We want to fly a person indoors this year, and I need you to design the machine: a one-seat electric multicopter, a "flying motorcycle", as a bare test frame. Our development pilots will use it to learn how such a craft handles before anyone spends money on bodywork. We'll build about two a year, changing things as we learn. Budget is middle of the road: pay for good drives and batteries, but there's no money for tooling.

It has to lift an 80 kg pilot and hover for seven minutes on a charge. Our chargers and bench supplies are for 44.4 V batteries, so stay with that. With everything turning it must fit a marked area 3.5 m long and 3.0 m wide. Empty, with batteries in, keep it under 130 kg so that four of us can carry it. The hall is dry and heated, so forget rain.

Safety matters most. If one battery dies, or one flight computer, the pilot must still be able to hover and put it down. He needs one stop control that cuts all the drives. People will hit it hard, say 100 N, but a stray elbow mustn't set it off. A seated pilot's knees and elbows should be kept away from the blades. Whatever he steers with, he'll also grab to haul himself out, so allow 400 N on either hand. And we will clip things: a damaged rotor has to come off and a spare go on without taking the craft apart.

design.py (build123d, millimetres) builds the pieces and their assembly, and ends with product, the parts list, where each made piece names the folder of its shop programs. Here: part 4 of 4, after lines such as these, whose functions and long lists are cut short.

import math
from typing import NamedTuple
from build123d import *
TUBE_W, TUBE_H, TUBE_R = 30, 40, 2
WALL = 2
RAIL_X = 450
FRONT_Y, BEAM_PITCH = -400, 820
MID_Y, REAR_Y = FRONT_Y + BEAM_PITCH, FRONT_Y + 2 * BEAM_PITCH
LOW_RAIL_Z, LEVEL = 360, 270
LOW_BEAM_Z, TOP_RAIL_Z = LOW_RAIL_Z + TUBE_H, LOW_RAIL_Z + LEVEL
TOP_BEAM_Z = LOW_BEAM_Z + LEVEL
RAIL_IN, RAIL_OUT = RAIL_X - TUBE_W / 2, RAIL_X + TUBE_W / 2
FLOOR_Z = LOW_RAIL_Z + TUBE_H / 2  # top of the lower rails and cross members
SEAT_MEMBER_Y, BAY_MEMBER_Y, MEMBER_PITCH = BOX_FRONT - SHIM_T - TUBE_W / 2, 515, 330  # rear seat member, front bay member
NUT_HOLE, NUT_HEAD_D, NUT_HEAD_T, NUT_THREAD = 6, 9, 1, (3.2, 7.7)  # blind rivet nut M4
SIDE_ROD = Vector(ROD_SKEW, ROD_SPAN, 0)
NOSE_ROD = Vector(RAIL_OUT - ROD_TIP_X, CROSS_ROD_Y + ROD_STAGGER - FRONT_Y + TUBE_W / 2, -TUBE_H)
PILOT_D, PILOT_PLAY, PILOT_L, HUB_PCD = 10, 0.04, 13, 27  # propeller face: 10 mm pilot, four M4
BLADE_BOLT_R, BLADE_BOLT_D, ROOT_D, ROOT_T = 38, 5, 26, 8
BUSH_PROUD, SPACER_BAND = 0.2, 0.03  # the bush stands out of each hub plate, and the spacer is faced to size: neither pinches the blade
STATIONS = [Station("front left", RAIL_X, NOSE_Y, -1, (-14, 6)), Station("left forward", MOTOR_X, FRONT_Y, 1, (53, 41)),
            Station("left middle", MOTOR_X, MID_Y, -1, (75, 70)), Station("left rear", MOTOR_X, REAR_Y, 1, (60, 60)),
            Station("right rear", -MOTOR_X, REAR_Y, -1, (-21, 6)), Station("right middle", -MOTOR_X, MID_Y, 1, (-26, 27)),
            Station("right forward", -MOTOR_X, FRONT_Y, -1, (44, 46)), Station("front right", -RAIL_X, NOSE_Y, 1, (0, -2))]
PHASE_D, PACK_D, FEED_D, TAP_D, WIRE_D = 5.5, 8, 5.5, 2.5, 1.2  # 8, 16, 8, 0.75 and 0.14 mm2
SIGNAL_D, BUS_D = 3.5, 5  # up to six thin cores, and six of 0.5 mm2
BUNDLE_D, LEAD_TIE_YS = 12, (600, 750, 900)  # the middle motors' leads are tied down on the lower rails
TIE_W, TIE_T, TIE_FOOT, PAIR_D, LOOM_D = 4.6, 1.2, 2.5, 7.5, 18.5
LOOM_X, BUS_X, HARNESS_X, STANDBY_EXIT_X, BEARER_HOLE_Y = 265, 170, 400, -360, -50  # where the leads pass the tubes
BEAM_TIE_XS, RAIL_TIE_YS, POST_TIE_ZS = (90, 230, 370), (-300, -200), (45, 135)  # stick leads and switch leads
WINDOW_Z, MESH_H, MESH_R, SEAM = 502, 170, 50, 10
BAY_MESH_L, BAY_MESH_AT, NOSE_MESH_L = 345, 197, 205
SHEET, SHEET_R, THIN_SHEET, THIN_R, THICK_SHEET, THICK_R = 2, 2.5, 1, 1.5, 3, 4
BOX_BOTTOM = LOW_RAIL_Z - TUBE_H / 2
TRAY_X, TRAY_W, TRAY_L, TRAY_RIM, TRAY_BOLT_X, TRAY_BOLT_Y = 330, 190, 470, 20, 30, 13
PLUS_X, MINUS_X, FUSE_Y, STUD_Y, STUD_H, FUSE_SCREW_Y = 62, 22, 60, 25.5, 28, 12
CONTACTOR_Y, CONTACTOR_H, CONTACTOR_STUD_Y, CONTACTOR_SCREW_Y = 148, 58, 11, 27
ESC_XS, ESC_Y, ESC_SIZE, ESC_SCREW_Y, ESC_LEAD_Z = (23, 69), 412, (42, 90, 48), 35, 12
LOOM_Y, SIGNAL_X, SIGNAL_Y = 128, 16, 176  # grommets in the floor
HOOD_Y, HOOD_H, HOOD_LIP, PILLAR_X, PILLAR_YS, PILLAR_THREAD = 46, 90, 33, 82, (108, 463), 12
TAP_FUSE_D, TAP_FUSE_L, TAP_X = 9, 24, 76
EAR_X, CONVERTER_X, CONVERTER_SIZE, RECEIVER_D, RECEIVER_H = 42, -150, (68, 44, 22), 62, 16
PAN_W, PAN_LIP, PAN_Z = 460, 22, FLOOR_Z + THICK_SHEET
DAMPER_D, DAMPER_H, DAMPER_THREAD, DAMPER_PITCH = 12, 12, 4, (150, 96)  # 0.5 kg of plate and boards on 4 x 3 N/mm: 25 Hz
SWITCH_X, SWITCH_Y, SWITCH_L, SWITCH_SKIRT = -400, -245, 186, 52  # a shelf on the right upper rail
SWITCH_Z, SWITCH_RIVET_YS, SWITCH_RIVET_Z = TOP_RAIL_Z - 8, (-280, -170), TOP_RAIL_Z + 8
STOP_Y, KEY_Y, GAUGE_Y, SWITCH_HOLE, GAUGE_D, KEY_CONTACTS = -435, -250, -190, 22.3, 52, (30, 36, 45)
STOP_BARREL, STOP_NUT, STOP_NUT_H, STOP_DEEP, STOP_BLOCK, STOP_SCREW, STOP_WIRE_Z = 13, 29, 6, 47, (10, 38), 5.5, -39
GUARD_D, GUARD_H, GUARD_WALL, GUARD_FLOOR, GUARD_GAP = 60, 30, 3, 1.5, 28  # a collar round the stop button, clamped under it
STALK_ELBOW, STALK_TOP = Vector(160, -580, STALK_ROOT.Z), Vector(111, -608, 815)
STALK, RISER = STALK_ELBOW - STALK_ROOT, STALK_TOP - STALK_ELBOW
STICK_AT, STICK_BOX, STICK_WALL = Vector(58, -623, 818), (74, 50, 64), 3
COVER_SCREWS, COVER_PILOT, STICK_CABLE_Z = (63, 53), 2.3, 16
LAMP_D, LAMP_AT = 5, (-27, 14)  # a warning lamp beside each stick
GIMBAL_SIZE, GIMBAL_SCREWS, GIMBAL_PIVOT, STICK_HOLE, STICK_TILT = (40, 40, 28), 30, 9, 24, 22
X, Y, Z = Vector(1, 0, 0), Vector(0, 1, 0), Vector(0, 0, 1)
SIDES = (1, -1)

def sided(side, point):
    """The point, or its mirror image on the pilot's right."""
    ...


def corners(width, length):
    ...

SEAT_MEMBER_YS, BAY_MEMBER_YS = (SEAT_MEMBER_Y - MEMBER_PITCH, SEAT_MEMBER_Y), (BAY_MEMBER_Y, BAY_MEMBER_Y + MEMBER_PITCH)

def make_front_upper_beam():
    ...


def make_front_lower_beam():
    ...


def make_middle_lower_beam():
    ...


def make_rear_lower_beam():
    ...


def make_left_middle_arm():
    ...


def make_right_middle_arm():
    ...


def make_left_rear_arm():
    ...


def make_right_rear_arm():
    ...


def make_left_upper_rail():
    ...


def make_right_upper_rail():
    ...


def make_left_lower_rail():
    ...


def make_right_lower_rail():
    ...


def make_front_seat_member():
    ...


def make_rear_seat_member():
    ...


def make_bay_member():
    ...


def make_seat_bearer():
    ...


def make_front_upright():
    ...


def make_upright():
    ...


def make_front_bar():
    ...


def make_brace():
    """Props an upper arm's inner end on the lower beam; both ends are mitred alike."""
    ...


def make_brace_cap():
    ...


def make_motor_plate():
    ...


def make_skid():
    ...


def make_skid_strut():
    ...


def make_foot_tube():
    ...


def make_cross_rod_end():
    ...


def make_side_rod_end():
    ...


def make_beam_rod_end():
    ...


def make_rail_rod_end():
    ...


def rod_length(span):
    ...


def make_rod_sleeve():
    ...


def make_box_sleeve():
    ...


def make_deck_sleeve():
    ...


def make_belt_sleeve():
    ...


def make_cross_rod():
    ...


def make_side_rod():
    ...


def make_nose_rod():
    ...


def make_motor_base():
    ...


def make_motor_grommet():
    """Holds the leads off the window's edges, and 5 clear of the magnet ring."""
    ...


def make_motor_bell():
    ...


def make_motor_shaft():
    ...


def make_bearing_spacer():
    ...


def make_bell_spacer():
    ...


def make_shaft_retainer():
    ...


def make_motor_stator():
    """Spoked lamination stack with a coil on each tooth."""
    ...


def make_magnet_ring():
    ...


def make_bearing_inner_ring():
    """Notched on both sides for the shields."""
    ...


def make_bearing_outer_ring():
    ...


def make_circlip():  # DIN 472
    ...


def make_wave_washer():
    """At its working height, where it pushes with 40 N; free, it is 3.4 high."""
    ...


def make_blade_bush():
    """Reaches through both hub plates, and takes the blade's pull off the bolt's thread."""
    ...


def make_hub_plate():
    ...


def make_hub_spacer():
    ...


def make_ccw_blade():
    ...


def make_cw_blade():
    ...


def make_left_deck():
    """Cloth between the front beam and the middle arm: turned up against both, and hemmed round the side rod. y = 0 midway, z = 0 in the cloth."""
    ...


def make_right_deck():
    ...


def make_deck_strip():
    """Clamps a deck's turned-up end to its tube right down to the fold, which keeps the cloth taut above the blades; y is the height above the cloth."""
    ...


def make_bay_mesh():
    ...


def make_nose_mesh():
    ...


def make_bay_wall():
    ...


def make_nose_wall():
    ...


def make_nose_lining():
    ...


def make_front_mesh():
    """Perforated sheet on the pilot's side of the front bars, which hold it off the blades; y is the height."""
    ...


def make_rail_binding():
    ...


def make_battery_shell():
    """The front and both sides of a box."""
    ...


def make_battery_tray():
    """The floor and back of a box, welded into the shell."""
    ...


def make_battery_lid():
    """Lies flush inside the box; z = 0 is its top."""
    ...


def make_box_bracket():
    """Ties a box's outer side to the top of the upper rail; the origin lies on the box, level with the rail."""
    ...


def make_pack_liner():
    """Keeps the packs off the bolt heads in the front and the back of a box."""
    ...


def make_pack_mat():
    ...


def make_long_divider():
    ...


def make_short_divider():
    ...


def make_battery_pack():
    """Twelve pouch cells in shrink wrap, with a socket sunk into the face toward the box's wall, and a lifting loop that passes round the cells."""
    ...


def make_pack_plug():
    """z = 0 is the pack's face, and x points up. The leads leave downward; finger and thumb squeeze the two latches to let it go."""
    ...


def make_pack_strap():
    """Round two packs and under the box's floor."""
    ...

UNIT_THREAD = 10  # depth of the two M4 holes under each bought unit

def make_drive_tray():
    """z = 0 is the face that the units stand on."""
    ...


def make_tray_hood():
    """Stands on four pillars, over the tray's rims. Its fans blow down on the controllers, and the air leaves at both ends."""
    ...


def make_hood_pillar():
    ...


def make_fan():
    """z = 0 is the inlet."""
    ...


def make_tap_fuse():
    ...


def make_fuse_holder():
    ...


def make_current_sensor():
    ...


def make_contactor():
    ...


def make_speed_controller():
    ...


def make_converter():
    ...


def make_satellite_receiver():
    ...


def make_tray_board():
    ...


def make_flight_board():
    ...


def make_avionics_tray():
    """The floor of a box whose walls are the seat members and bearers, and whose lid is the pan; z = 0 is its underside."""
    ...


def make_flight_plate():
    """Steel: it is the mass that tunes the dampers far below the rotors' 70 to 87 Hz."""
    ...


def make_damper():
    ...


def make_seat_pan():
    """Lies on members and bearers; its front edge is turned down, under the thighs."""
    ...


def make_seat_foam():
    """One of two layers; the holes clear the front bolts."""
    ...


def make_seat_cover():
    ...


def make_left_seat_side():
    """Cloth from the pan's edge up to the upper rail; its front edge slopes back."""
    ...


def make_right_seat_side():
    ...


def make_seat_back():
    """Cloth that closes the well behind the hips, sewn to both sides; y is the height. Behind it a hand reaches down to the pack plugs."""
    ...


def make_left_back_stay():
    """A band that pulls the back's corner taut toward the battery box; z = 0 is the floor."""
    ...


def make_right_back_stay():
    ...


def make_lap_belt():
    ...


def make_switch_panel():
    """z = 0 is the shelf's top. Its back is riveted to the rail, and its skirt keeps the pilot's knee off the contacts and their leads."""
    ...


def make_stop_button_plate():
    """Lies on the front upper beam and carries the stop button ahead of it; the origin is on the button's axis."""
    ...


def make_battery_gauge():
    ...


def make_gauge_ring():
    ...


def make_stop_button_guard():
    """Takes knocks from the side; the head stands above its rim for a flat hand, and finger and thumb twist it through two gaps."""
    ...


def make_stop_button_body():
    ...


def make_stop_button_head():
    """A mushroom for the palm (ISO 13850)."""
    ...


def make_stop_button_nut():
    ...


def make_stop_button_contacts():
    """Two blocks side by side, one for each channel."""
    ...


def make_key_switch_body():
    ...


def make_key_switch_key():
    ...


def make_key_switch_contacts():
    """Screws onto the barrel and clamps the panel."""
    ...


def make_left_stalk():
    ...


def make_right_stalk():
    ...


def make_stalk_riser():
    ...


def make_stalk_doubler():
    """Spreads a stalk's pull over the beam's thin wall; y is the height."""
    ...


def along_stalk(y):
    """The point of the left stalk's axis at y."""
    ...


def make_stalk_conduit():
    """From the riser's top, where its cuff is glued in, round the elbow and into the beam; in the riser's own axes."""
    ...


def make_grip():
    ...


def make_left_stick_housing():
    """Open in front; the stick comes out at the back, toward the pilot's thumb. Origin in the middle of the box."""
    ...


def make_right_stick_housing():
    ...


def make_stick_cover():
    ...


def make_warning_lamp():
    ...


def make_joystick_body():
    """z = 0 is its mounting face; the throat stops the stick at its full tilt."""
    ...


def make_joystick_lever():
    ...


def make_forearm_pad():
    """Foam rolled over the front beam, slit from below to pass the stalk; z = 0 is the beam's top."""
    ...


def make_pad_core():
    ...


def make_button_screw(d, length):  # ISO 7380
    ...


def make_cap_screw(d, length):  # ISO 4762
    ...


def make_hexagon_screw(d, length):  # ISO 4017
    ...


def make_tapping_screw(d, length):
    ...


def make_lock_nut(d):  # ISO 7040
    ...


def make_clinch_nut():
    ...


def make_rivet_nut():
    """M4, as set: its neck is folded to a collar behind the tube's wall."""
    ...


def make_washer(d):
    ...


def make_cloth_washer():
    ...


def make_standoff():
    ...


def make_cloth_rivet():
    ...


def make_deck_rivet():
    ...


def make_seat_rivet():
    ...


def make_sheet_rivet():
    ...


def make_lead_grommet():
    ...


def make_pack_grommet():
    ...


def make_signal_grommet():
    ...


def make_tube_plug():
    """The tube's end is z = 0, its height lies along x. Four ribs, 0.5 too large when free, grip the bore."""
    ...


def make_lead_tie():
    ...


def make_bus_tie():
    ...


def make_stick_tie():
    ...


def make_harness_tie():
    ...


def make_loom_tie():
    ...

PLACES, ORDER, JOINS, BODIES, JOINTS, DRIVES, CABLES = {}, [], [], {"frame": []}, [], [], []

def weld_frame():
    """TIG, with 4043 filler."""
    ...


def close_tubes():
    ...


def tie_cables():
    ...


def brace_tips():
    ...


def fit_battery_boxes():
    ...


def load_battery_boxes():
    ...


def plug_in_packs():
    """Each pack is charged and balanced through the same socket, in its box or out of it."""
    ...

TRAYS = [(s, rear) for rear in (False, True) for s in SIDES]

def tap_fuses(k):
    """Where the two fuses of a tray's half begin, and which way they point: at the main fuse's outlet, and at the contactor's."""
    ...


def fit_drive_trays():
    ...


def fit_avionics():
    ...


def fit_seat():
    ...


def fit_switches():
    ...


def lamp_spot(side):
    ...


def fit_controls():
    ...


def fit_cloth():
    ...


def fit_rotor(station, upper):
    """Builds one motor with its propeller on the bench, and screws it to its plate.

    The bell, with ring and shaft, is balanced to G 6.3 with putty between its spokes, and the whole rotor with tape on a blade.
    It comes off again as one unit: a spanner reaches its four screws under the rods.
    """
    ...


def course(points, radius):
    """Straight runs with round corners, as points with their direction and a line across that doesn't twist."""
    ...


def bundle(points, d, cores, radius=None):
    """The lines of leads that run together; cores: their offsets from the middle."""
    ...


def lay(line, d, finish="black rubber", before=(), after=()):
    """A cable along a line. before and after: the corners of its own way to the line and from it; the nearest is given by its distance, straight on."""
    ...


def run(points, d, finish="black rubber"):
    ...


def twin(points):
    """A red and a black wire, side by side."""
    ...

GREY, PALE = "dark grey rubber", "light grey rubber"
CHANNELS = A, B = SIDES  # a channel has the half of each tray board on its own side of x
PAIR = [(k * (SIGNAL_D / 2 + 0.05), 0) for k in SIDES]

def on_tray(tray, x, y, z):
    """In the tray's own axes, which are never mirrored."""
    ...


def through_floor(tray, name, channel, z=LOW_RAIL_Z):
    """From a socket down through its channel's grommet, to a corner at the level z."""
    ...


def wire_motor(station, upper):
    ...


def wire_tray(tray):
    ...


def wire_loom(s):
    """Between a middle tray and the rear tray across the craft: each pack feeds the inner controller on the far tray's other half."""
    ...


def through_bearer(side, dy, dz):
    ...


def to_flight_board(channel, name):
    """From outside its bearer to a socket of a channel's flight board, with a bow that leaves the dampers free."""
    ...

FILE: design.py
def wire_bus(c):
    """One channel, from the middle right tray round to its converter."""
    mid_left, mid_right, rear_left, rear_right = TRAYS
    aside, under = c * BUS_D / 2, BOX_BOTTOM - TIE_FOOT - BUS_D / 2
    run([*through_floor(mid_right, "bus out", c), *[through_bearer(s, aside, 2.8)[0] for s in (-1, 1)], *through_floor(mid_left, "bus in", c)[::-1]], BUS_D)
    start, end = through_floor(mid_left, "bus out", c), through_floor(rear_left, "bus in", c)
    run([*start, (start[-1].X, 150, LOW_RAIL_Z), (TRAY_X - aside, SEAT_MEMBER_Y - 30, under), (TRAY_X - aside, BAY_MEMBER_Y + 30, under), (end[-1].X, 595, LOW_RAIL_Z), *end[::-1]], BUS_D)
    along = BAY_MEMBER_YS[1] - TUBE_W / 2 - TIE_FOOT - BUS_D / 2
    run([*through_floor(rear_left, "bus out", c, LOW_RAIL_Z + aside), *[(s * (BUS_X + 50), along, LOW_RAIL_Z + aside) for s in SIDES],
         *through_floor(rear_right, "bus in", c, LOW_RAIL_Z + aside)[::-1]], BUS_D)
    run([*through_floor(mid_left if c == A else mid_right, "spare", c, LOW_RAIL_Z - 8), *to_flight_board(c, "bus")], SIGNAL_D, GREY)

    def to_converter(dx, z):
        face = Vector(CONVERTER_X + dx, BAY_MEMBER_YS[c == B] + c * CONVERTER_SIZE[1] / 2, FLOOR_Z + NUT_HEAD_T + CONVERTER_SIZE[2] / 2)
        return [Vector(face.X, face.Y + c * 75, z), face + Y * c * 25, face]

    run([*through_floor(rear_right, "bus out", c, LOW_RAIL_Z - 10), *to_converter(-20, LOW_RAIL_Z - 10)], BUS_D)
    (tap, up), z = tap_fuses(c)[0], LOW_RAIL_Z - 17 - c * 2
    for dy, dx, start in ((2, 10, [tap + up * TAP_FUSE_L, tap + up * (TAP_FUSE_L + 16), (tap.X, tap.Y + 16, 75), (c * 40, LOOM_Y - 12, 75)]),
                          (-2, 20, [(c * MINUS_X, FUSE_Y + STUD_Y, STUD_H), (c * MINUS_X, FUSE_Y + STUD_Y, 44)])):
        over = on_tray(rear_right, c * 13, LOOM_Y + dy, Vector(start[-1]).Z)
        run([*[on_tray(rear_right, *p) for p in start], over, (over.X, over.Y, z), *to_converter(dx, z)], TAP_D, GREY)
    if c == A:
        receiver, z = Vector(0, REAR_Y - RECEIVER_D / 2, LOW_BEAM_Z + TUBE_H / 2 + NUT_HEAD_T + 5), BOX_BOTTOM - TIE_FOOT - PAIR_D / 2
        run([*through_floor(rear_left, "spare", c, LOW_RAIL_Z - 10), *[(LOOM_X, BAY_MEMBER_YS[1] + dy, z) for dy in (-35, 35)], receiver - Y * 80, receiver], SIGNAL_D, GREY)

def wire_controls():
    def down_rail(s, d):
        """Along a lower rail, and under the front seat member."""
        off = TIE_FOOT + d / 2
        return [(s * (RAIL_IN - off), RAIL_TIE_YS[1] + 25, LOW_RAIL_Z), *[(s * HARNESS_X, SEAT_MEMBER_YS[0] + dy, BOX_BOTTOM - off) for dy in (-35, 20)]]

    off = TIE_FOOT + PAIR_D / 2
    behind, below = FRONT_Y + TUBE_W / 2 + off, FLOOR_Z - off
    main = bundle([(0, FRONT_Y, TOP_BEAM_Z - TUBE_H / 2), (0, FRONT_Y, 460), (0, behind, 430), (0, behind, below), (50, FRONT_Y, below), (BEAM_TIE_XS[-1] + 35, FRONT_Y, below),
                   (RAIL_IN - off, FRONT_Y + 35, LOW_RAIL_Z), *down_rail(1, PAIR_D)], SIGNAL_D, PAIR)
    off = TIE_FOOT + BUNDLE_D / 2
    behind, top = FRONT_Y + TUBE_W / 2 + off, FLOOR_Z + TUBE_H + POST_TIE_ZS[1] + 12
    harness = bundle([(-RAIL_X, behind, top), (-RAIL_X, behind, 445), (off - RAIL_IN, behind, 405), (off - RAIL_IN, behind, LOW_RAIL_Z), *down_rail(-1, BUNDLE_D)],
                     BUS_D, [(k * 2.55, -1.6) for k in SIDES] + [(u, 2.7) for u, _ in PAIR])
    for n, (s, name) in enumerate(zip(SIDES, ("left stick", "right stick"))):
        wall, riser = sided(s, (STICK_AT.X + GIMBAL_SIZE[0] / 2, STALK_TOP.Y - 4, STICK_AT.Z + STICK_CABLE_Z)), sided(s, STALK_TOP)
        loop, inside = riser - sided(s, RISER) * ((riser.Z - wall.Z) / RISER.Z), sided(s, along_stalk(FRONT_Y - TUBE_W / 2 + 2 * WALL))
        pair = bundle([wall, loop, sided(s, STALK_ELBOW), inside], SIGNAL_D, [(0, u) for u, _ in PAIR])
        for channel, stalk, line in zip(CHANNELS, pair, (main[n], harness[2 + n])):
            end, way, _ = stalk[-1]
            turn, first = end + way * 22, line[0][0]
            if channel == A:
                link = [Vector(first.X, first.Y, turn.Z)]
            else:
                x = STANDBY_EXIT_X + PAIR[n][0]
                link = [(x, FRONT_Y, turn.Z), (x, FRONT_Y, 620), (x - 25, behind, 595), Vector(first.X, first.Y, 590 + 2 * s)]
            lay(stalk + course([end, turn, *link, first], 3 * SIGNAL_D) + line, SIGNAL_D, PALE if channel == A else GREY, after=[18, *to_flight_board(channel, name)])
        lamp, terminal = lamp_spot(s) - Y * 4, sided(s, STICK_AT + Vector(0, STICK_BOX[1] / 2 - STICK_WALL - GIMBAL_SIZE[2], LAMP_AT[1]))
        twin([lamp, (lamp.X, terminal.Y - 10, lamp.Z), terminal - Y * 10, terminal])  # to two spare ways of the stick's plug
    z, stop, key = SWITCH_Z - 37.5, STOP_BLOCK[1] / 2, KEY_CONTACTS[1] / 2
    under, entry = TOP_BEAM_Z - TUBE_H / 2 - TIE_FOOT - BUS_D / 2, TOP_BEAM_Z + TUBE_H / 2 + SHEET + GUARD_FLOOR + STOP_WIRE_Z
    for c, line in zip(CHANNELS, harness):
        x, way = SWITCH_X + c * STOP_BLOCK[0] / 2, through_floor((-1, False), "bus in", c, LOW_RAIL_Z - 6)
        lay(line, BUS_D, before=[(x, KEY_Y - key, z), (x, behind + 9 - c * 3, z), z - top], after=[18, Vector(way[-1].X, 0, way[-1].Z), *way[::-1]])
        lane, pole = FRONT_Y + c * BUS_D / 2, STOP_Y + c * STOP_BLOCK[0] / 2  # under the front upper beam, and at the stop button
        run([(x, KEY_Y - key, z + 14), (x, c * 3.5 - 353.5, z + 14), (c * 3 - 313, lane, under), (c * 5 - 145, lane, under), (c * 2.5 - 92.5, pole, under - 5),
             (-62, pole, entry), (-stop, pole, entry)], BUS_D)
    run([(SWITCH_X, KEY_Y + key, z + 5), (SWITCH_X, GAUGE_Y - GAUGE_D / 2, z + 5)], SIGNAL_D, GREY)


def copies(piece, part):
    return [place * part for place in PLACES[piece]]


def made(piece, material, finish, **more):
    return {piece: {"folder": piece.lower().replace(" ", "_"), "material": material, "finish": finish, **more}}


def bought(piece, name, material=None, finish=None, grams=None, **more):
    return {piece: {"bought": name, **({"material": material, "finish": finish, "grams": grams} if material else {"finish": finish} if finish else {}), **more}}


def tapped(d, pitch, mouths, way):
    return [{"male": False, "d": d, "pitch": pitch, "from": list(mouth), "to": list(Vector(mouth) + way)} for mouth in mouths]


def unit_feet(pitch):
    return tapped(4, 0.7, [(0, k * pitch, 0) for k in SIDES], Z * UNIT_THREAD)


def lay_out():
    weld_frame()
    close_tubes()
    fit_battery_boxes()
    fit_drive_trays()
    fit_seat()
    fit_avionics()
    fit_switches()
    fit_controls()
    load_battery_boxes()
    for station in STATIONS:
        for upper in (False, True):
            fit_rotor(station, upper)
            wire_motor(station, upper)
    brace_tips()
    tie_cables()
    fit_cloth()
    plug_in_packs()
    for tray in TRAYS:
        wire_tray(tray)
    for side, channel in zip(SIDES, CHANNELS):
        wire_loom(side)
        wire_bus(channel)
    wire_controls()


if __name__ == "__main__":
    lay_out()
    assembly = Compound(children=[
        *copies("Front upper beam", make_front_upper_beam()),  # Front upper beam
        *copies("Front lower beam", make_front_lower_beam()),  # Front lower beam
        *copies("Middle lower beam", make_middle_lower_beam()),  # Middle lower beam
        *copies("Rear lower beam", make_rear_lower_beam()),  # Rear lower beam
        *copies("Left middle arm", make_left_middle_arm()),  # Left middle arm
        *copies("Right middle arm", make_right_middle_arm()),  # Right middle arm
        *copies("Left rear arm", make_left_rear_arm()),  # Left rear arm
        *copies("Right rear arm", make_right_rear_arm()),  # Right rear arm
        *copies("Left upper rail", make_left_upper_rail()),  # Left upper rail
        *copies("Right upper rail", make_right_upper_rail()),  # Right upper rail
        *copies("Left lower rail", make_left_lower_rail()),  # Left lower rail
        *copies("Right lower rail", make_right_lower_rail()),  # Right lower rail
        *copies("Front seat member", make_front_seat_member()),  # Front seat member
        *copies("Rear seat member", make_rear_seat_member()),  # Rear seat member
        *copies("Bay member", make_bay_member()),  # Bay member
        *copies("Seat bearer", make_seat_bearer()),  # Seat bearer
        *copies("Front upright", make_front_upright()),  # Front upright
        *copies("Upright", make_upright()),  # Upright
        *copies("Front bar", make_front_bar()),  # Front bar
        *copies("Brace", make_brace()),  # Brace
        *copies("Brace cap", make_brace_cap()),  # Brace cap
        *copies("Motor plate", make_motor_plate()),  # Motor plate
        *copies("Skid", make_skid()),  # Skid
        *copies("Skid strut", make_skid_strut()),  # Skid strut
        *copies("Foot tube", make_foot_tube()),  # Foot tube
        *copies("Stalk doubler", make_stalk_doubler()),  # Stalk doubler
        *copies("Left stalk", make_left_stalk()),  # Left stalk
        *copies("Right stalk", make_right_stalk()),  # Right stalk
        *copies("Stalk riser", make_stalk_riser()),  # Stalk riser
        *copies("Tube plug", make_tube_plug()),  # Tube plug
        *copies("Lead grommet", make_lead_grommet()),  # Lead grommet
        *copies("Pack grommet", make_pack_grommet()),  # Pack grommet
        *copies("Signal grommet", make_signal_grommet()),  # Signal grommet
        *copies("Lead tie", make_lead_tie()),  # Lead tie
        *copies("Bus tie", make_bus_tie()),  # Bus tie
        *copies("Stick tie", make_stick_tie()),  # Stick tie
        *copies("Harness tie", make_harness_tie()),  # Harness tie
        *copies("Loom tie", make_loom_tie()),  # Loom tie
        *copies("Rod sleeve", make_rod_sleeve()),  # Rod sleeve
        *copies("Box sleeve", make_box_sleeve()),  # Box sleeve
        *copies("Deck sleeve", make_deck_sleeve()),  # Deck sleeve
        *copies("Belt sleeve", make_belt_sleeve()),  # Belt sleeve
        *copies("Cross rod", make_cross_rod()),  # Cross rod
        *copies("Side rod", make_side_rod()),  # Side rod
        *copies("Nose rod", make_nose_rod()),  # Nose rod
        *copies("Cross rod end", make_cross_rod_end()),  # Cross rod end
        *copies("Side rod end", make_side_rod_end()),  # Side rod end
        *copies("Beam rod end", make_beam_rod_end()),  # Beam rod end
        *copies("Rail rod end", make_rail_rod_end()),  # Rail rod end
        *copies("Motor base", make_motor_base()),  # Motor base
        *copies("Motor grommet", make_motor_grommet()),  # Motor grommet
        *copies("Motor stator", make_motor_stator()),  # Motor stator
        *copies("Bearing outer ring", make_bearing_outer_ring()),  # Bearing outer ring
        *copies("Bearing inner ring", make_bearing_inner_ring()),  # Bearing inner ring
        *copies("Bearing spacer", make_bearing_spacer()),  # Bearing spacer
        *copies("Bell spacer", make_bell_spacer()),  # Bell spacer
        *copies("Circlip", make_circlip()),  # Circlip
        *copies("Wave washer", make_wave_washer()),  # Wave washer
        *copies("Motor bell", make_motor_bell()),  # Motor bell
        *copies("Magnet ring", make_magnet_ring()),  # Magnet ring
        *copies("Motor shaft", make_motor_shaft()),  # Motor shaft
        *copies("Shaft retainer", make_shaft_retainer()),  # Shaft retainer
        *copies("Hub plate", make_hub_plate()),  # Hub plate
        *copies("Hub spacer", make_hub_spacer()),  # Hub spacer
        *copies("Blade bush", make_blade_bush()),  # Blade bush
        *copies("CCW blade", make_ccw_blade()),  # CCW blade
        *copies("CW blade", make_cw_blade()),  # CW blade
        *copies("Left deck", make_left_deck()),  # Left deck
        *copies("Right deck", make_right_deck()),  # Right deck
        *copies("Deck strip", make_deck_strip()),  # Deck strip
        *copies("Bay wall", make_bay_wall()),  # Bay wall
        *copies("Nose wall", make_nose_wall()),  # Nose wall
        *copies("Nose lining", make_nose_lining()),  # Nose lining
        *copies("Bay mesh", make_bay_mesh()),  # Bay mesh
        *copies("Nose mesh", make_nose_mesh()),  # Nose mesh
        *copies("Rail binding", make_rail_binding()),  # Rail binding
        *copies("Front mesh", make_front_mesh()),  # Front mesh
        *copies("Battery shell", make_battery_shell()),  # Battery shell
        *copies("Battery tray", make_battery_tray()),  # Battery tray
        *copies("Battery lid", make_battery_lid()),  # Battery lid
        *copies("Box bracket", make_box_bracket()),  # Box bracket
        *copies("Pack liner", make_pack_liner()),  # Pack liner
        *copies("Pack mat", make_pack_mat()),  # Pack mat
        *copies("Long divider", make_long_divider()),  # Long divider
        *copies("Short divider", make_short_divider()),  # Short divider
        *copies("Battery pack", make_battery_pack()),  # Battery pack
        *copies("Pack plug", make_pack_plug()),  # Pack plug
        *copies("Pack strap", make_pack_strap()),  # Pack strap
        *copies("Drive tray", make_drive_tray()),  # Drive tray
        *copies("Tray hood", make_tray_hood()),  # Tray hood
        *copies("Hood pillar", make_hood_pillar()),  # Hood pillar
        *copies("Fan", make_fan()),  # Fan
        *copies("Fuse holder", make_fuse_holder()),  # Fuse holder
        *copies("Tap fuse", make_tap_fuse()),  # Tap fuse
        *copies("Current sensor", make_current_sensor()),  # Current sensor
        *copies("Contactor", make_contactor()),  # Contactor
        *copies("Speed controller", make_speed_controller()),  # Speed controller
        *copies("Tray board", make_tray_board()),  # Tray board
        *copies("Converter", make_converter()),  # Converter
        *copies("Satellite receiver", make_satellite_receiver()),  # Satellite receiver
        *copies("Avionics tray", make_avionics_tray()),  # Avionics tray
        *copies("Damper", make_damper()),  # Damper
        *copies("Flight plate", make_flight_plate()),  # Flight plate
        *copies("Flight board", make_flight_board()),  # Flight board
        *copies("Seat pan", make_seat_pan()),  # Seat pan
        *copies("Seat foam", make_seat_foam()),  # Seat foam
        *copies("Seat cover", make_seat_cover()),  # Seat cover
        *copies("Left seat side", make_left_seat_side()),  # Left seat side
        *copies("Right seat side", make_right_seat_side()),  # Right seat side
        *copies("Seat back", make_seat_back()),  # Seat back
        *copies("Left back stay", make_left_back_stay()),  # Left back stay
        *copies("Right back stay", make_right_back_stay()),  # Right back stay
        *copies("Lap belt", make_lap_belt()),  # Lap belt
        *copies("Switch panel", make_switch_panel()),  # Switch panel
        *copies("Stop button plate", make_stop_button_plate()),  # Stop button plate
        *copies("Battery gauge", make_battery_gauge()),  # Battery gauge
        *copies("Gauge ring", make_gauge_ring()),  # Gauge ring
        *copies("Stop button guard", make_stop_button_guard()),  # Stop button guard
        *copies("Stop button body", make_stop_button_body()),  # Stop button body
        *copies("Stop button head", make_stop_button_head()),  # Stop button head
        *copies("Stop button nut", make_stop_button_nut()),  # Stop button nut
        *copies("Stop button contacts", make_stop_button_contacts()),  # Stop button contacts
        *copies("Key switch body", make_key_switch_body()),  # Key switch body
        *copies("Key switch key", make_key_switch_key()),  # Key switch key
        *copies("Key switch contacts", make_key_switch_contacts()),  # Key switch contacts
        *copies("Grip", make_grip()),  # Grip
        *copies("Stalk conduit", make_stalk_conduit()),  # Stalk conduit
        *copies("Left stick housing", make_left_stick_housing()),  # Left stick housing
        *copies("Right stick housing", make_right_stick_housing()),  # Right stick housing
        *copies("Stick cover", make_stick_cover()),  # Stick cover
        *copies("Warning lamp", make_warning_lamp()),  # Warning lamp
        *copies("Joystick body", make_joystick_body()),  # Joystick body
        *copies("Joystick lever", make_joystick_lever()),  # Joystick lever
        *copies("Forearm pad", make_forearm_pad()),  # Forearm pad
        *copies("Pad core", make_pad_core()),  # Pad core
        *copies("Motor screw, thread lock", make_hexagon_screw(4, 12)),  # Motor screw, thread lock
        *copies("Hub screw, thread lock", make_cap_screw(4, 20)),  # Hub screw, thread lock
        *copies("Retainer screw, thread lock", make_button_screw(6, 12)),  # Retainer screw, thread lock
        *copies("Blade bolt", make_cap_screw(5, 25)),  # Blade bolt
        *copies("Rod screw, thread lock", make_button_screw(4, 40)),  # Rod screw, thread lock
        *copies("Nose rod screw, thread lock", make_button_screw(4, 35)),  # Nose rod screw, thread lock
        *copies("Front box bolt", make_button_screw(6, 45)),  # Front box bolt
        *copies("Rear box bolt", make_button_screw(6, 45)),  # Rear box bolt
        *copies("Deck bolt", make_button_screw(6, 55)),  # Deck bolt
        *copies("Belt bolt", make_button_screw(8, 60)),  # Belt bolt
        *copies("Button screw, thread lock", make_button_screw(4, 10)),  # Button screw, thread lock
        *copies("Mount screw, nylon patch", make_button_screw(4, 12)),  # Mount screw, nylon patch
        *copies("Stay screw, nylon patch", make_button_screw(4, 8)),  # Stay screw, nylon patch
        *copies("Board screw, thread lock", make_button_screw(3, 5)),  # Board screw, thread lock
        *copies("Damper screw, thread lock", make_button_screw(3, 6)),  # Damper screw, thread lock
        *copies("Joystick screw, thread lock", make_button_screw(3, 8)),  # Joystick screw, thread lock
        *copies("Cover screw", make_tapping_screw(2.9, 9.5)),  # Cover screw
        *copies("Fan screw", make_tapping_screw(4.8, 9.5)),  # Fan screw
        *copies("Shim", make_washer(6)),  # Shim
        *copies("Blade washer", make_washer(5)),  # Blade washer
        *copies("Belt washer", make_washer(8)),  # Belt washer
        *copies("Cloth washer", make_cloth_washer()),  # Cloth washer
        *copies("Rivet nut", make_rivet_nut()),  # Rivet nut
        *copies("Lock nut M5", make_lock_nut(5)),  # Lock nut M5
        *copies("Lock nut M6", make_lock_nut(6)),  # Lock nut M6
        *copies("Lock nut M8", make_lock_nut(8)),  # Lock nut M8
        *copies("Clinch nut", make_clinch_nut()),  # Clinch nut
        *copies("Standoff", make_standoff()),  # Standoff
        *copies("Cloth rivet", make_cloth_rivet()),  # Cloth rivet
        *copies("Deck rivet", make_deck_rivet()),  # Deck rivet
        *copies("Seat rivet", make_seat_rivet()),  # Seat rivet
        *copies("Sheet rivet", make_sheet_rivet()),  # Sheet rivet
    ])

    BLACK_CLOTH, BLACK_ANODISED, STAINLESS = "#1d1f21 fabric", "#1b1c1e anodised aluminium", "stainless steel"
    BEARING, ZINC, TIE = "BEARING 6001", "zinc steel", "push-mount cable tie 4.6 x 160, nylon, for a 4.8 mm hole"
    MOTOR = "frameless brushless outrunner motor 8824, 36 slots, 42 poles, 150 KV, sensorless, 44.4 V, 3 kW, 4.5 kW peak"
    JOYSTICK = "Hall effect thumb joystick, 2 axes, two separate sensors on each, spring return, 3.3 V, with M3 brass inserts"
    STOP, KEY = "emergency stop button 22 mm, 40 mm head, twist release, 2 NC", "key switch 22 mm, off and on, key trapped when on, 2 NO, 10 A"
    GAUGE, BLADE = "CAN battery gauge 52 mm, 12 V, with a 100 dB sounder", "carbon fibre propeller blade 31.5 x 12, {}, 8 mm steel eye, in sets of three matched to 0.1 g"
    BARREL = {"d": 22, "pitch": 1.5, "from": [0, 0, -SHEET], "to": [0, 0, -16]}
    GAUGE_THREAD = {"d": GAUGE_D, "pitch": 2}
    product = {
        "name": "Single-seat 16-rotor electric multicopter",
        "yearly": 2,
        "pieces": {
            **{piece: entry for name in (
                "Front upper beam", "Front lower beam", "Middle lower beam", "Rear lower beam", "Left middle arm", "Right middle arm", "Left rear arm", "Right rear arm",
                "Left upper rail", "Right upper rail", "Left lower rail", "Right lower rail", "Front seat member", "Rear seat member", "Bay member", "Front upright",
                "Upright", "Front bar", "Brace", "Motor plate", "Skid", "Skid strut", "Foot tube", "Stalk doubler", "Left stalk", "Right stalk", "Stalk riser",
                "Seat bearer", "Brace cap", "Motor base", "Rod sleeve", "Box sleeve", "Deck sleeve", "Belt sleeve")
               for piece, entry in made(name, "aluminium 6061-T6", "aluminium").items()},
            **bought("Tube plug", "tube end plug or cap, plug for tube 40 x 30 x 1-2.5", "polyethylene", "black plastic", 7),
            **bought("Lead grommet", "push-in rubber grommet, hole 20, bore 15, wall 2", "rubber", "black rubber", 2, flexible=True),
            **bought("Pack grommet", "push-in rubber grommet, hole 40, bore 34, wall 2", "rubber", "black rubber", 5, flexible=True),
            **bought("Signal grommet", "push-in rubber grommet, hole 12, bore 8, wall 2", "rubber", "black rubber", 1, flexible=True),
            **{piece: entry for name in ("Lead tie", "Bus tie", "Stick tie", "Harness tie", "Loom tie")
               for piece, entry in bought(name, TIE, "pa66", "black plastic", 1.5, flexible=True).items()},
            **bought("Stalk conduit", "flexible polyamide conduit 10 x 8, 360 long, with an end cuff", "PA6", "black plastic", 9, flexible=True),
            **bought("Cross rod", f"pultruded carbon fibre tube 8 x 5, {rod_length(2 * RAIL_IN)} long", "carbon fibre", "black plastic", 39),
            **bought("Side rod", f"pultruded carbon fibre tube 8 x 5, {rod_length(SIDE_ROD.length)} long", "carbon fibre", "black plastic", 35),
            **bought("Nose rod", f"pultruded carbon fibre tube 8 x 5, {rod_length(NOSE_ROD.length)} long", "carbon fibre", "black plastic", 39),
            **made("Cross rod end", "aluminium 6061-T6", BLACK_ANODISED),
            **made("Side rod end", "aluminium 6061-T6", BLACK_ANODISED),
            **made("Beam rod end", "aluminium 6061-T6", BLACK_ANODISED),
            **made("Rail rod end", "aluminium 6061-T6", BLACK_ANODISED),
            **bought("Motor stator", MOTOR, "electrical steel and copper", "copper", 480),
            **bought("Magnet ring", MOTOR, "steel and neodymium", "black paint", 285),
            **bought("Bearing outer ring", BEARING), **bought("Bearing inner ring", BEARING),
            **bought("Circlip", "internal circlip DIN 472 for a 28 mm bore", "spring steel", "blackened steel", 1.8, flexible=True),
            **bought("Wave washer", "wave spring washer for bearing 6001, 27.6 x 23 x 0.3, 40 N", "spring steel", "bright steel", 0.4, flexible=True),
            **{piece: entry for name in ("Bearing spacer", "Bell spacer", "Blade bush") for piece, entry in made(name, "stainless steel 303", STAINLESS).items()},
            **made("Motor grommet", "rubber EPDM", "black rubber"),
            **made("Motor bell", "aluminium 7075-T6", "aluminium"),
            **made("Motor shaft", "stainless steel 303", STAINLESS),
            **made("Shaft retainer", "stainless steel 304", STAINLESS),
            **made("Hub plate", "aluminium 6061-T6", BLACK_ANODISED),
            **made("Hub spacer", "aluminium 6061-T6", BLACK_ANODISED),
            **bought("CCW blade", BLADE.format("CCW"), "carbon fibre", "#1b1c1e gloss plastic", 52),
            **bought("CW blade", BLADE.format("CW"), "carbon fibre", "#1b1c1e gloss plastic", 52),
            **made("Left deck", "fabric", "#5b5b60 fabric"), **made("Right deck", "fabric", "#5b5b60 fabric"),
            **{piece: entry for name in ("Bay wall", "Nose wall", "Nose lining", "Rail binding", "Seat cover", "Left seat side", "Right seat side", "Seat back",
                                         "Left back stay", "Right back stay")
               for piece, entry in made(name, "fabric", BLACK_CLOTH).items()},
            **bought("Bay mesh", f"knitted polyester mesh, cut to {BAY_MESH_L + 2 * SEAM} x {MESH_H + 2 * SEAM}", "fabric", BLACK_CLOTH, 20),
            **bought("Nose mesh", f"knitted polyester mesh, cut to {NOSE_MESH_L + 2 * SEAM} x {MESH_H + 2 * SEAM}", "fabric", BLACK_CLOTH, 12),
            **{piece: entry for name in ("Battery shell", "Battery tray", "Battery lid", "Box bracket") for piece, entry in made(name, "aluminium 5052-H32", "aluminium").items()},
            **{piece: entry for name in ("Drive tray", "Tray hood", "Avionics tray", "Seat pan", "Switch panel", "Stick cover", "Deck strip", "Front mesh", "Stop button plate")
               for piece, entry in made(name, "aluminium 5052-H32", BLACK_ANODISED).items()},
            **{piece: entry for name in ("Pack liner", "Pack mat", "Long divider", "Short divider", "Seat foam", "Forearm pad", "Pad core")
               for piece, entry in made(name, "foam", "black foam").items()},
            **bought("Battery pack", "lithium polymer battery pack 12S, 44.4 V 18 Ah, 25 C, with CAN protection monitor, balancer, thermistor, socket and lifting loop",
                     "lithium polymer cells", "dark blue plastic", 5000),
            **bought("Pack plug", "keyed, latching right-angle battery plug, two poles of 200 A, 350 A peak, and four signal pins", "PA6", "black plastic", 40),
            **bought("Pack strap", "webbing strap 25 mm with cam buckle", "fabric", "black fabric", 50),
            **bought("Fuse holder", "bolt-down fuse 200 A 70 V in an insulated holder", "PA6", "dark grey plastic", 70, threads=unit_feet(FUSE_SCREW_Y)),
            **bought("Tap fuse", "in-line fuse 3 A 58 V in a sealed holder", "PA6", "black plastic", 4),
            **bought("Fan", "axial fan 80 x 80 x 25, 12 V 2.2 W, 64 m3/h, IP55", "PBT-GF30", "black plastic", 75),
            **bought("Hood pillar", "hexagon standoff M4 x 90, female-female, 7 across flats, aluminium", "aluminium", "aluminium", 9,
                     threads=tapped(4, 0.7, [(0, 0, 0)], Z * PILLAR_THREAD) + tapped(4, 0.7, [(0, 0, HOOD_H)], Z * -PILLAR_THREAD)),
            **bought("Current sensor", "CAN current and voltage sensor 250 A 60 V", "PA6", "dark grey plastic", 60, threads=unit_feet(FUSE_SCREW_Y)),
            **bought("Contactor", "sealed DC contactor 200 A 60 V, coil 12 V 2.4 W", "PA6", "black plastic", 150, threads=unit_feet(CONTACTOR_SCREW_Y)),
            **bought("Speed controller", "brushless speed controller 160 A, 12S, two isolated CAN ports, in a sealed finned case", "aluminium", BLACK_ANODISED, 230,
                     threads=unit_feet(ESC_SCREW_Y)),
            **bought("Converter", "DC-DC converter 18-75 V to 12 V 5 A, isolated, current-limited, potted, with an isolated on/off input", "aluminium", BLACK_ANODISED, 110),
            **bought("Satellite receiver", "GNSS receiver with compass, CAN, 12 V", "ASA", "black plastic", 50),
            **bought("Damper", "silicone gel mount 12 x 12 M3, two tapped holes, 3 N/mm", "silicone", "black rubber", 2,
                     threads=tapped(3, 0.5, [(0, 0, 0)], Z * DAMPER_THREAD) + tapped(3, 0.5, [(0, 0, DAMPER_H)], Z * -DAMPER_THREAD)),
            **made("Flight plate", "galvanised steel DX51D", ZINC),
            **bought("Battery gauge", GAUGE, "ABS", "black plastic", 60, threads=[{"male": True, **GAUGE_THREAD, "from": [0, 0, -SHEET], "to": [0, 0, -20]}]),
            **bought("Gauge ring", GAUGE, "ABS", "black plastic", 6, threads=[{"male": False, **GAUGE_THREAD, "from": [0, 0, 0], "to": [0, 0, 8]}]),
            **bought("Warning lamp", "LED 5", finish="red plastic"),
            **made("Tray board", "FR4", "black"), **made("Flight board", "FR4", "black"),
            **bought("Lap belt", "lap belt, 48 mm webbing with lift-latch buckle and bolt-on steel ends", "webbing", "black fabric", 350),
            **bought("Stop button guard", "guard collar 60 x 30 for a 22 mm mushroom button", "PA6", "yellow plastic", 17),
            **bought("Stop button body", STOP, "PA6", "yellow plastic", 14, threads=[{"male": True, **BARREL, "from": [0, 0, -STOP_BARREL], "to": [0, 0, -0.5]}]),
            **bought("Stop button head", STOP, "PA6", "red plastic", 14),
            **bought("Stop button nut", STOP, "PA6", "grey plastic", 4, threads=[{"male": False, **BARREL, "to": [0, 0, -SHEET - STOP_NUT_H]}]),
            **bought("Stop button contacts", STOP, "PA6", "grey plastic", 28),
            **bought("Key switch body", KEY, "PA6", "black plastic", 12, threads=[{"male": True, **BARREL}]),
            **bought("Key switch key", KEY, "zinc alloy", "chrome", 24),
            **bought("Key switch contacts", KEY, "PA6", "grey plastic", 22, threads=[{"male": False, **BARREL}]),
            **made("Grip", "rubber EPDM", "black rubber"),
            **made("Left stick housing", "PA12", "black plastic"), **made("Right stick housing", "PA12", "black plastic"),
            **bought("Joystick body", JOYSTICK, "PA6", "black plastic", 45, threads=tapped(3, 0.5, [(x, y, 0) for x, y in corners(GIMBAL_SCREWS, GIMBAL_SCREWS)], Z * -6)),
            **bought("Joystick lever", JOYSTICK, "aluminium", "aluminium", 8),
            **bought("Motor screw, thread lock", "ISO4017 M4x12", finish=ZINC), **bought("Hub screw, thread lock", "ISO4762 M4x20", finish="blackened steel"),
            **bought("Retainer screw, thread lock", "ISO7380 M6x12", finish=ZINC), **bought("Blade bolt", "ISO4762 M5x25", finish="blackened steel"),
            **bought("Rod screw, thread lock", "ISO7380 M4x40", finish=ZINC), **bought("Nose rod screw, thread lock", "ISO7380 M4x35", finish=ZINC),
            **bought("Front box bolt", "ISO7380 M6x45", finish=ZINC), **bought("Rear box bolt", "ISO7380 M6x45", finish=ZINC),
            **bought("Deck bolt", "ISO7380 M6x55", finish=ZINC), **bought("Belt bolt", "ISO7380 M8x60", finish=ZINC),
            **bought("Button screw, thread lock", "ISO7380 M4x10", finish=ZINC), **bought("Mount screw, nylon patch", "ISO7380 M4x12", finish="blackened steel"),
            **bought("Board screw, thread lock", "ISO7380 M3x5", finish=ZINC), **bought("Joystick screw, thread lock", "ISO7380 M3x8", finish=ZINC),
            **bought("Stay screw, nylon patch", "ISO7380 M4x8", finish=ZINC), **bought("Damper screw, thread lock", "ISO7380 M3x6", finish=ZINC),
            **bought("Cover screw", "TAPPING 2.9x9.5"), **bought("Fan screw", "TAPPING 4.8x9.5", finish="blackened steel"),
            **bought("Shim", "ISO7089 M6"), **bought("Blade washer", "ISO7089 M5", finish="blackened steel"), **bought("Belt washer", "ISO7089 M8"),
            **bought("Cloth washer", "large or penny washer M4, 16 x 1.2, black", "mild steel", "blackened steel", 1.8),
            **bought("Rivet nut", "blind rivet nut M4, flat head, sheet 0.5-3, steel", ZINC, ZINC, 1.4, set=True,
                     threads=tapped(4, 0.7, [(0, 0, -NUT_THREAD[0])], Z * (NUT_THREAD[0] - NUT_THREAD[1]))),
            **bought("Lock nut M5", "ISO7040 M5"), **bought("Lock nut M6", "ISO7040 M6"), **bought("Lock nut M8", "ISO7040 M8"),
            **bought("Clinch nut", "CLINCH M4"), **bought("Standoff", "STANDOFF M3x10"),
            **bought("Cloth rivet", "blind rivet 4.8 x 8 with an 11 mm flange, aluminium", "aluminium AlMg3.5", "aluminium", 1.3, set=True),
            **bought("Deck rivet", "blind rivet 4.8 x 10 with an 11 mm flange, aluminium", "aluminium AlMg3.5", "aluminium", 1.4, set=True),
            **bought("Seat rivet", "blind rivet 4.8 x 10 with an 11 mm flange, aluminium", "aluminium AlMg3.5", "aluminium", 1.4, set=True),
            **bought("Sheet rivet", "blind rivet 4.8 x 10 with a dome head, aluminium", "aluminium AlMg3.5", "aluminium", 1.2, set=True),
        },
        "bodies": BODIES,
        "joins": JOINS,
        "joints": JOINTS,
        "drives": DRIVES,
        "balances": True,
        "tools": [{"on": "Seat pan-1", "at": [0, SEAT_MEMBER_YS[0], PAN_Z], "payload_kg": 80}],  # the pilot
        "carries": [{"on": ["Seat pan-1"], "newtons": 800}],
        "tolerances": {"Hub spacer": {"datums": [[HUB_PCD / 2, 0, 0]], "features": [{"at": [HUB_PCD / 2, 0, ROOT_T], "place": SPACER_BAND}]}},
        # Rails
        #   44.4 V, eight times: one pack, 120 A in hover and 260 A for seconds at full thrust, 16 mm2 to its fuse, contactor and current sensor,
        #     then 8 mm2 to each of two 160 A controllers. One is on its own tray, and one, through a loom, on the tray across the craft: their rotors
        #     lie opposite and turn opposite ways, so with a pack lost the other fourteen hover on 23 % more thrust at most.
        #     A motor needs 41 V for 5,200 rpm at its peak torque, which a half-charged pack gives under that load.
        #   44.4 V taps, 0.75 mm2: a 3 A fuse at the main fuse's outlet and one at the contactor's, for the precharge and the converters.
        #   Two channels, A and B, share nothing but ground; either one flies the craft. Each has:
        #   12 V, 3.5 A: a converter on one pack of the rear right tray. One pole of the key switches it, so with the key out nothing draws current.
        #   12 V armed, up to 1.8 A: that rail through one contact of the stop button. Diodes join both channels at each contactor coil, behind a fuse
        #     of its own: no one break or short drops a second contactor, and the stop button cuts all sixteen drives.
        #   12 V drops, 0.6 A: fused on each tray board, for a fan, the controllers' CAN ports, pack monitors (A) or current sensors (B) and the spare socket.
        #   3.3 V, 0.2 A: made on its flight board; the sticks have a second, current-limited regulator there.
        #   A six-core bus (12 V, armed, on, CAN, ground) with latching plugs: key and stop button, trays middle right, middle left, rear left, rear right, converter.
        # Motors: three 8 mm2 leads each, through the arm to the controller; no brake and no encoder.
        # Controllers: a four-core CAN lead of each channel. They obey A, and B when A is silent; A falls silent when it misses a controller or a stick.
        # Contactors: two cores to the coil. Fans: two wires; they run while the key is on.
        # Flight boards: A on the middle left tray's spare socket, B on the middle right one's. The satellite receiver is on A, at the rear left tray.
        # Sticks: each has two sets of sensors, and a six-core lead to each flight board. The left stick's lamp is on its lead to A, the right one's on B.
        # The gauge, on A, shows the weakest pack; lamps and sounder warn of a low cell, a hot or lost pack, a hot controller and a lost channel.
        # Leads end on the studs in crimped lugs under rubber boots, and at motors and controllers in bullet plugs; these are not drawn
        "cables": CABLES,
        "order": ORDER,
        "show": [{"move": {"key switch": -90}, "seconds": 0.6},
                 {"move": {"right stick.tilt": STICK_TILT, **{drive["joint"]: 360 for drive in DRIVES}}, "seconds": 1.6},
                 {"move": {"right stick.tilt": 0, "left stick.lean": STICK_TILT, **{drive["joint"]: 1440 for drive in DRIVES}}, "seconds": 2, "steady": True},
                 {"move": {"left stick.lean": 0, **{drive["joint"]: 2520 for drive in DRIVES}}, "seconds": 2, "steady": True}],
        "spec": {"grams": 100000, "volts": 44.4, "watts": 42000, "run_hours": 0.12},
    }
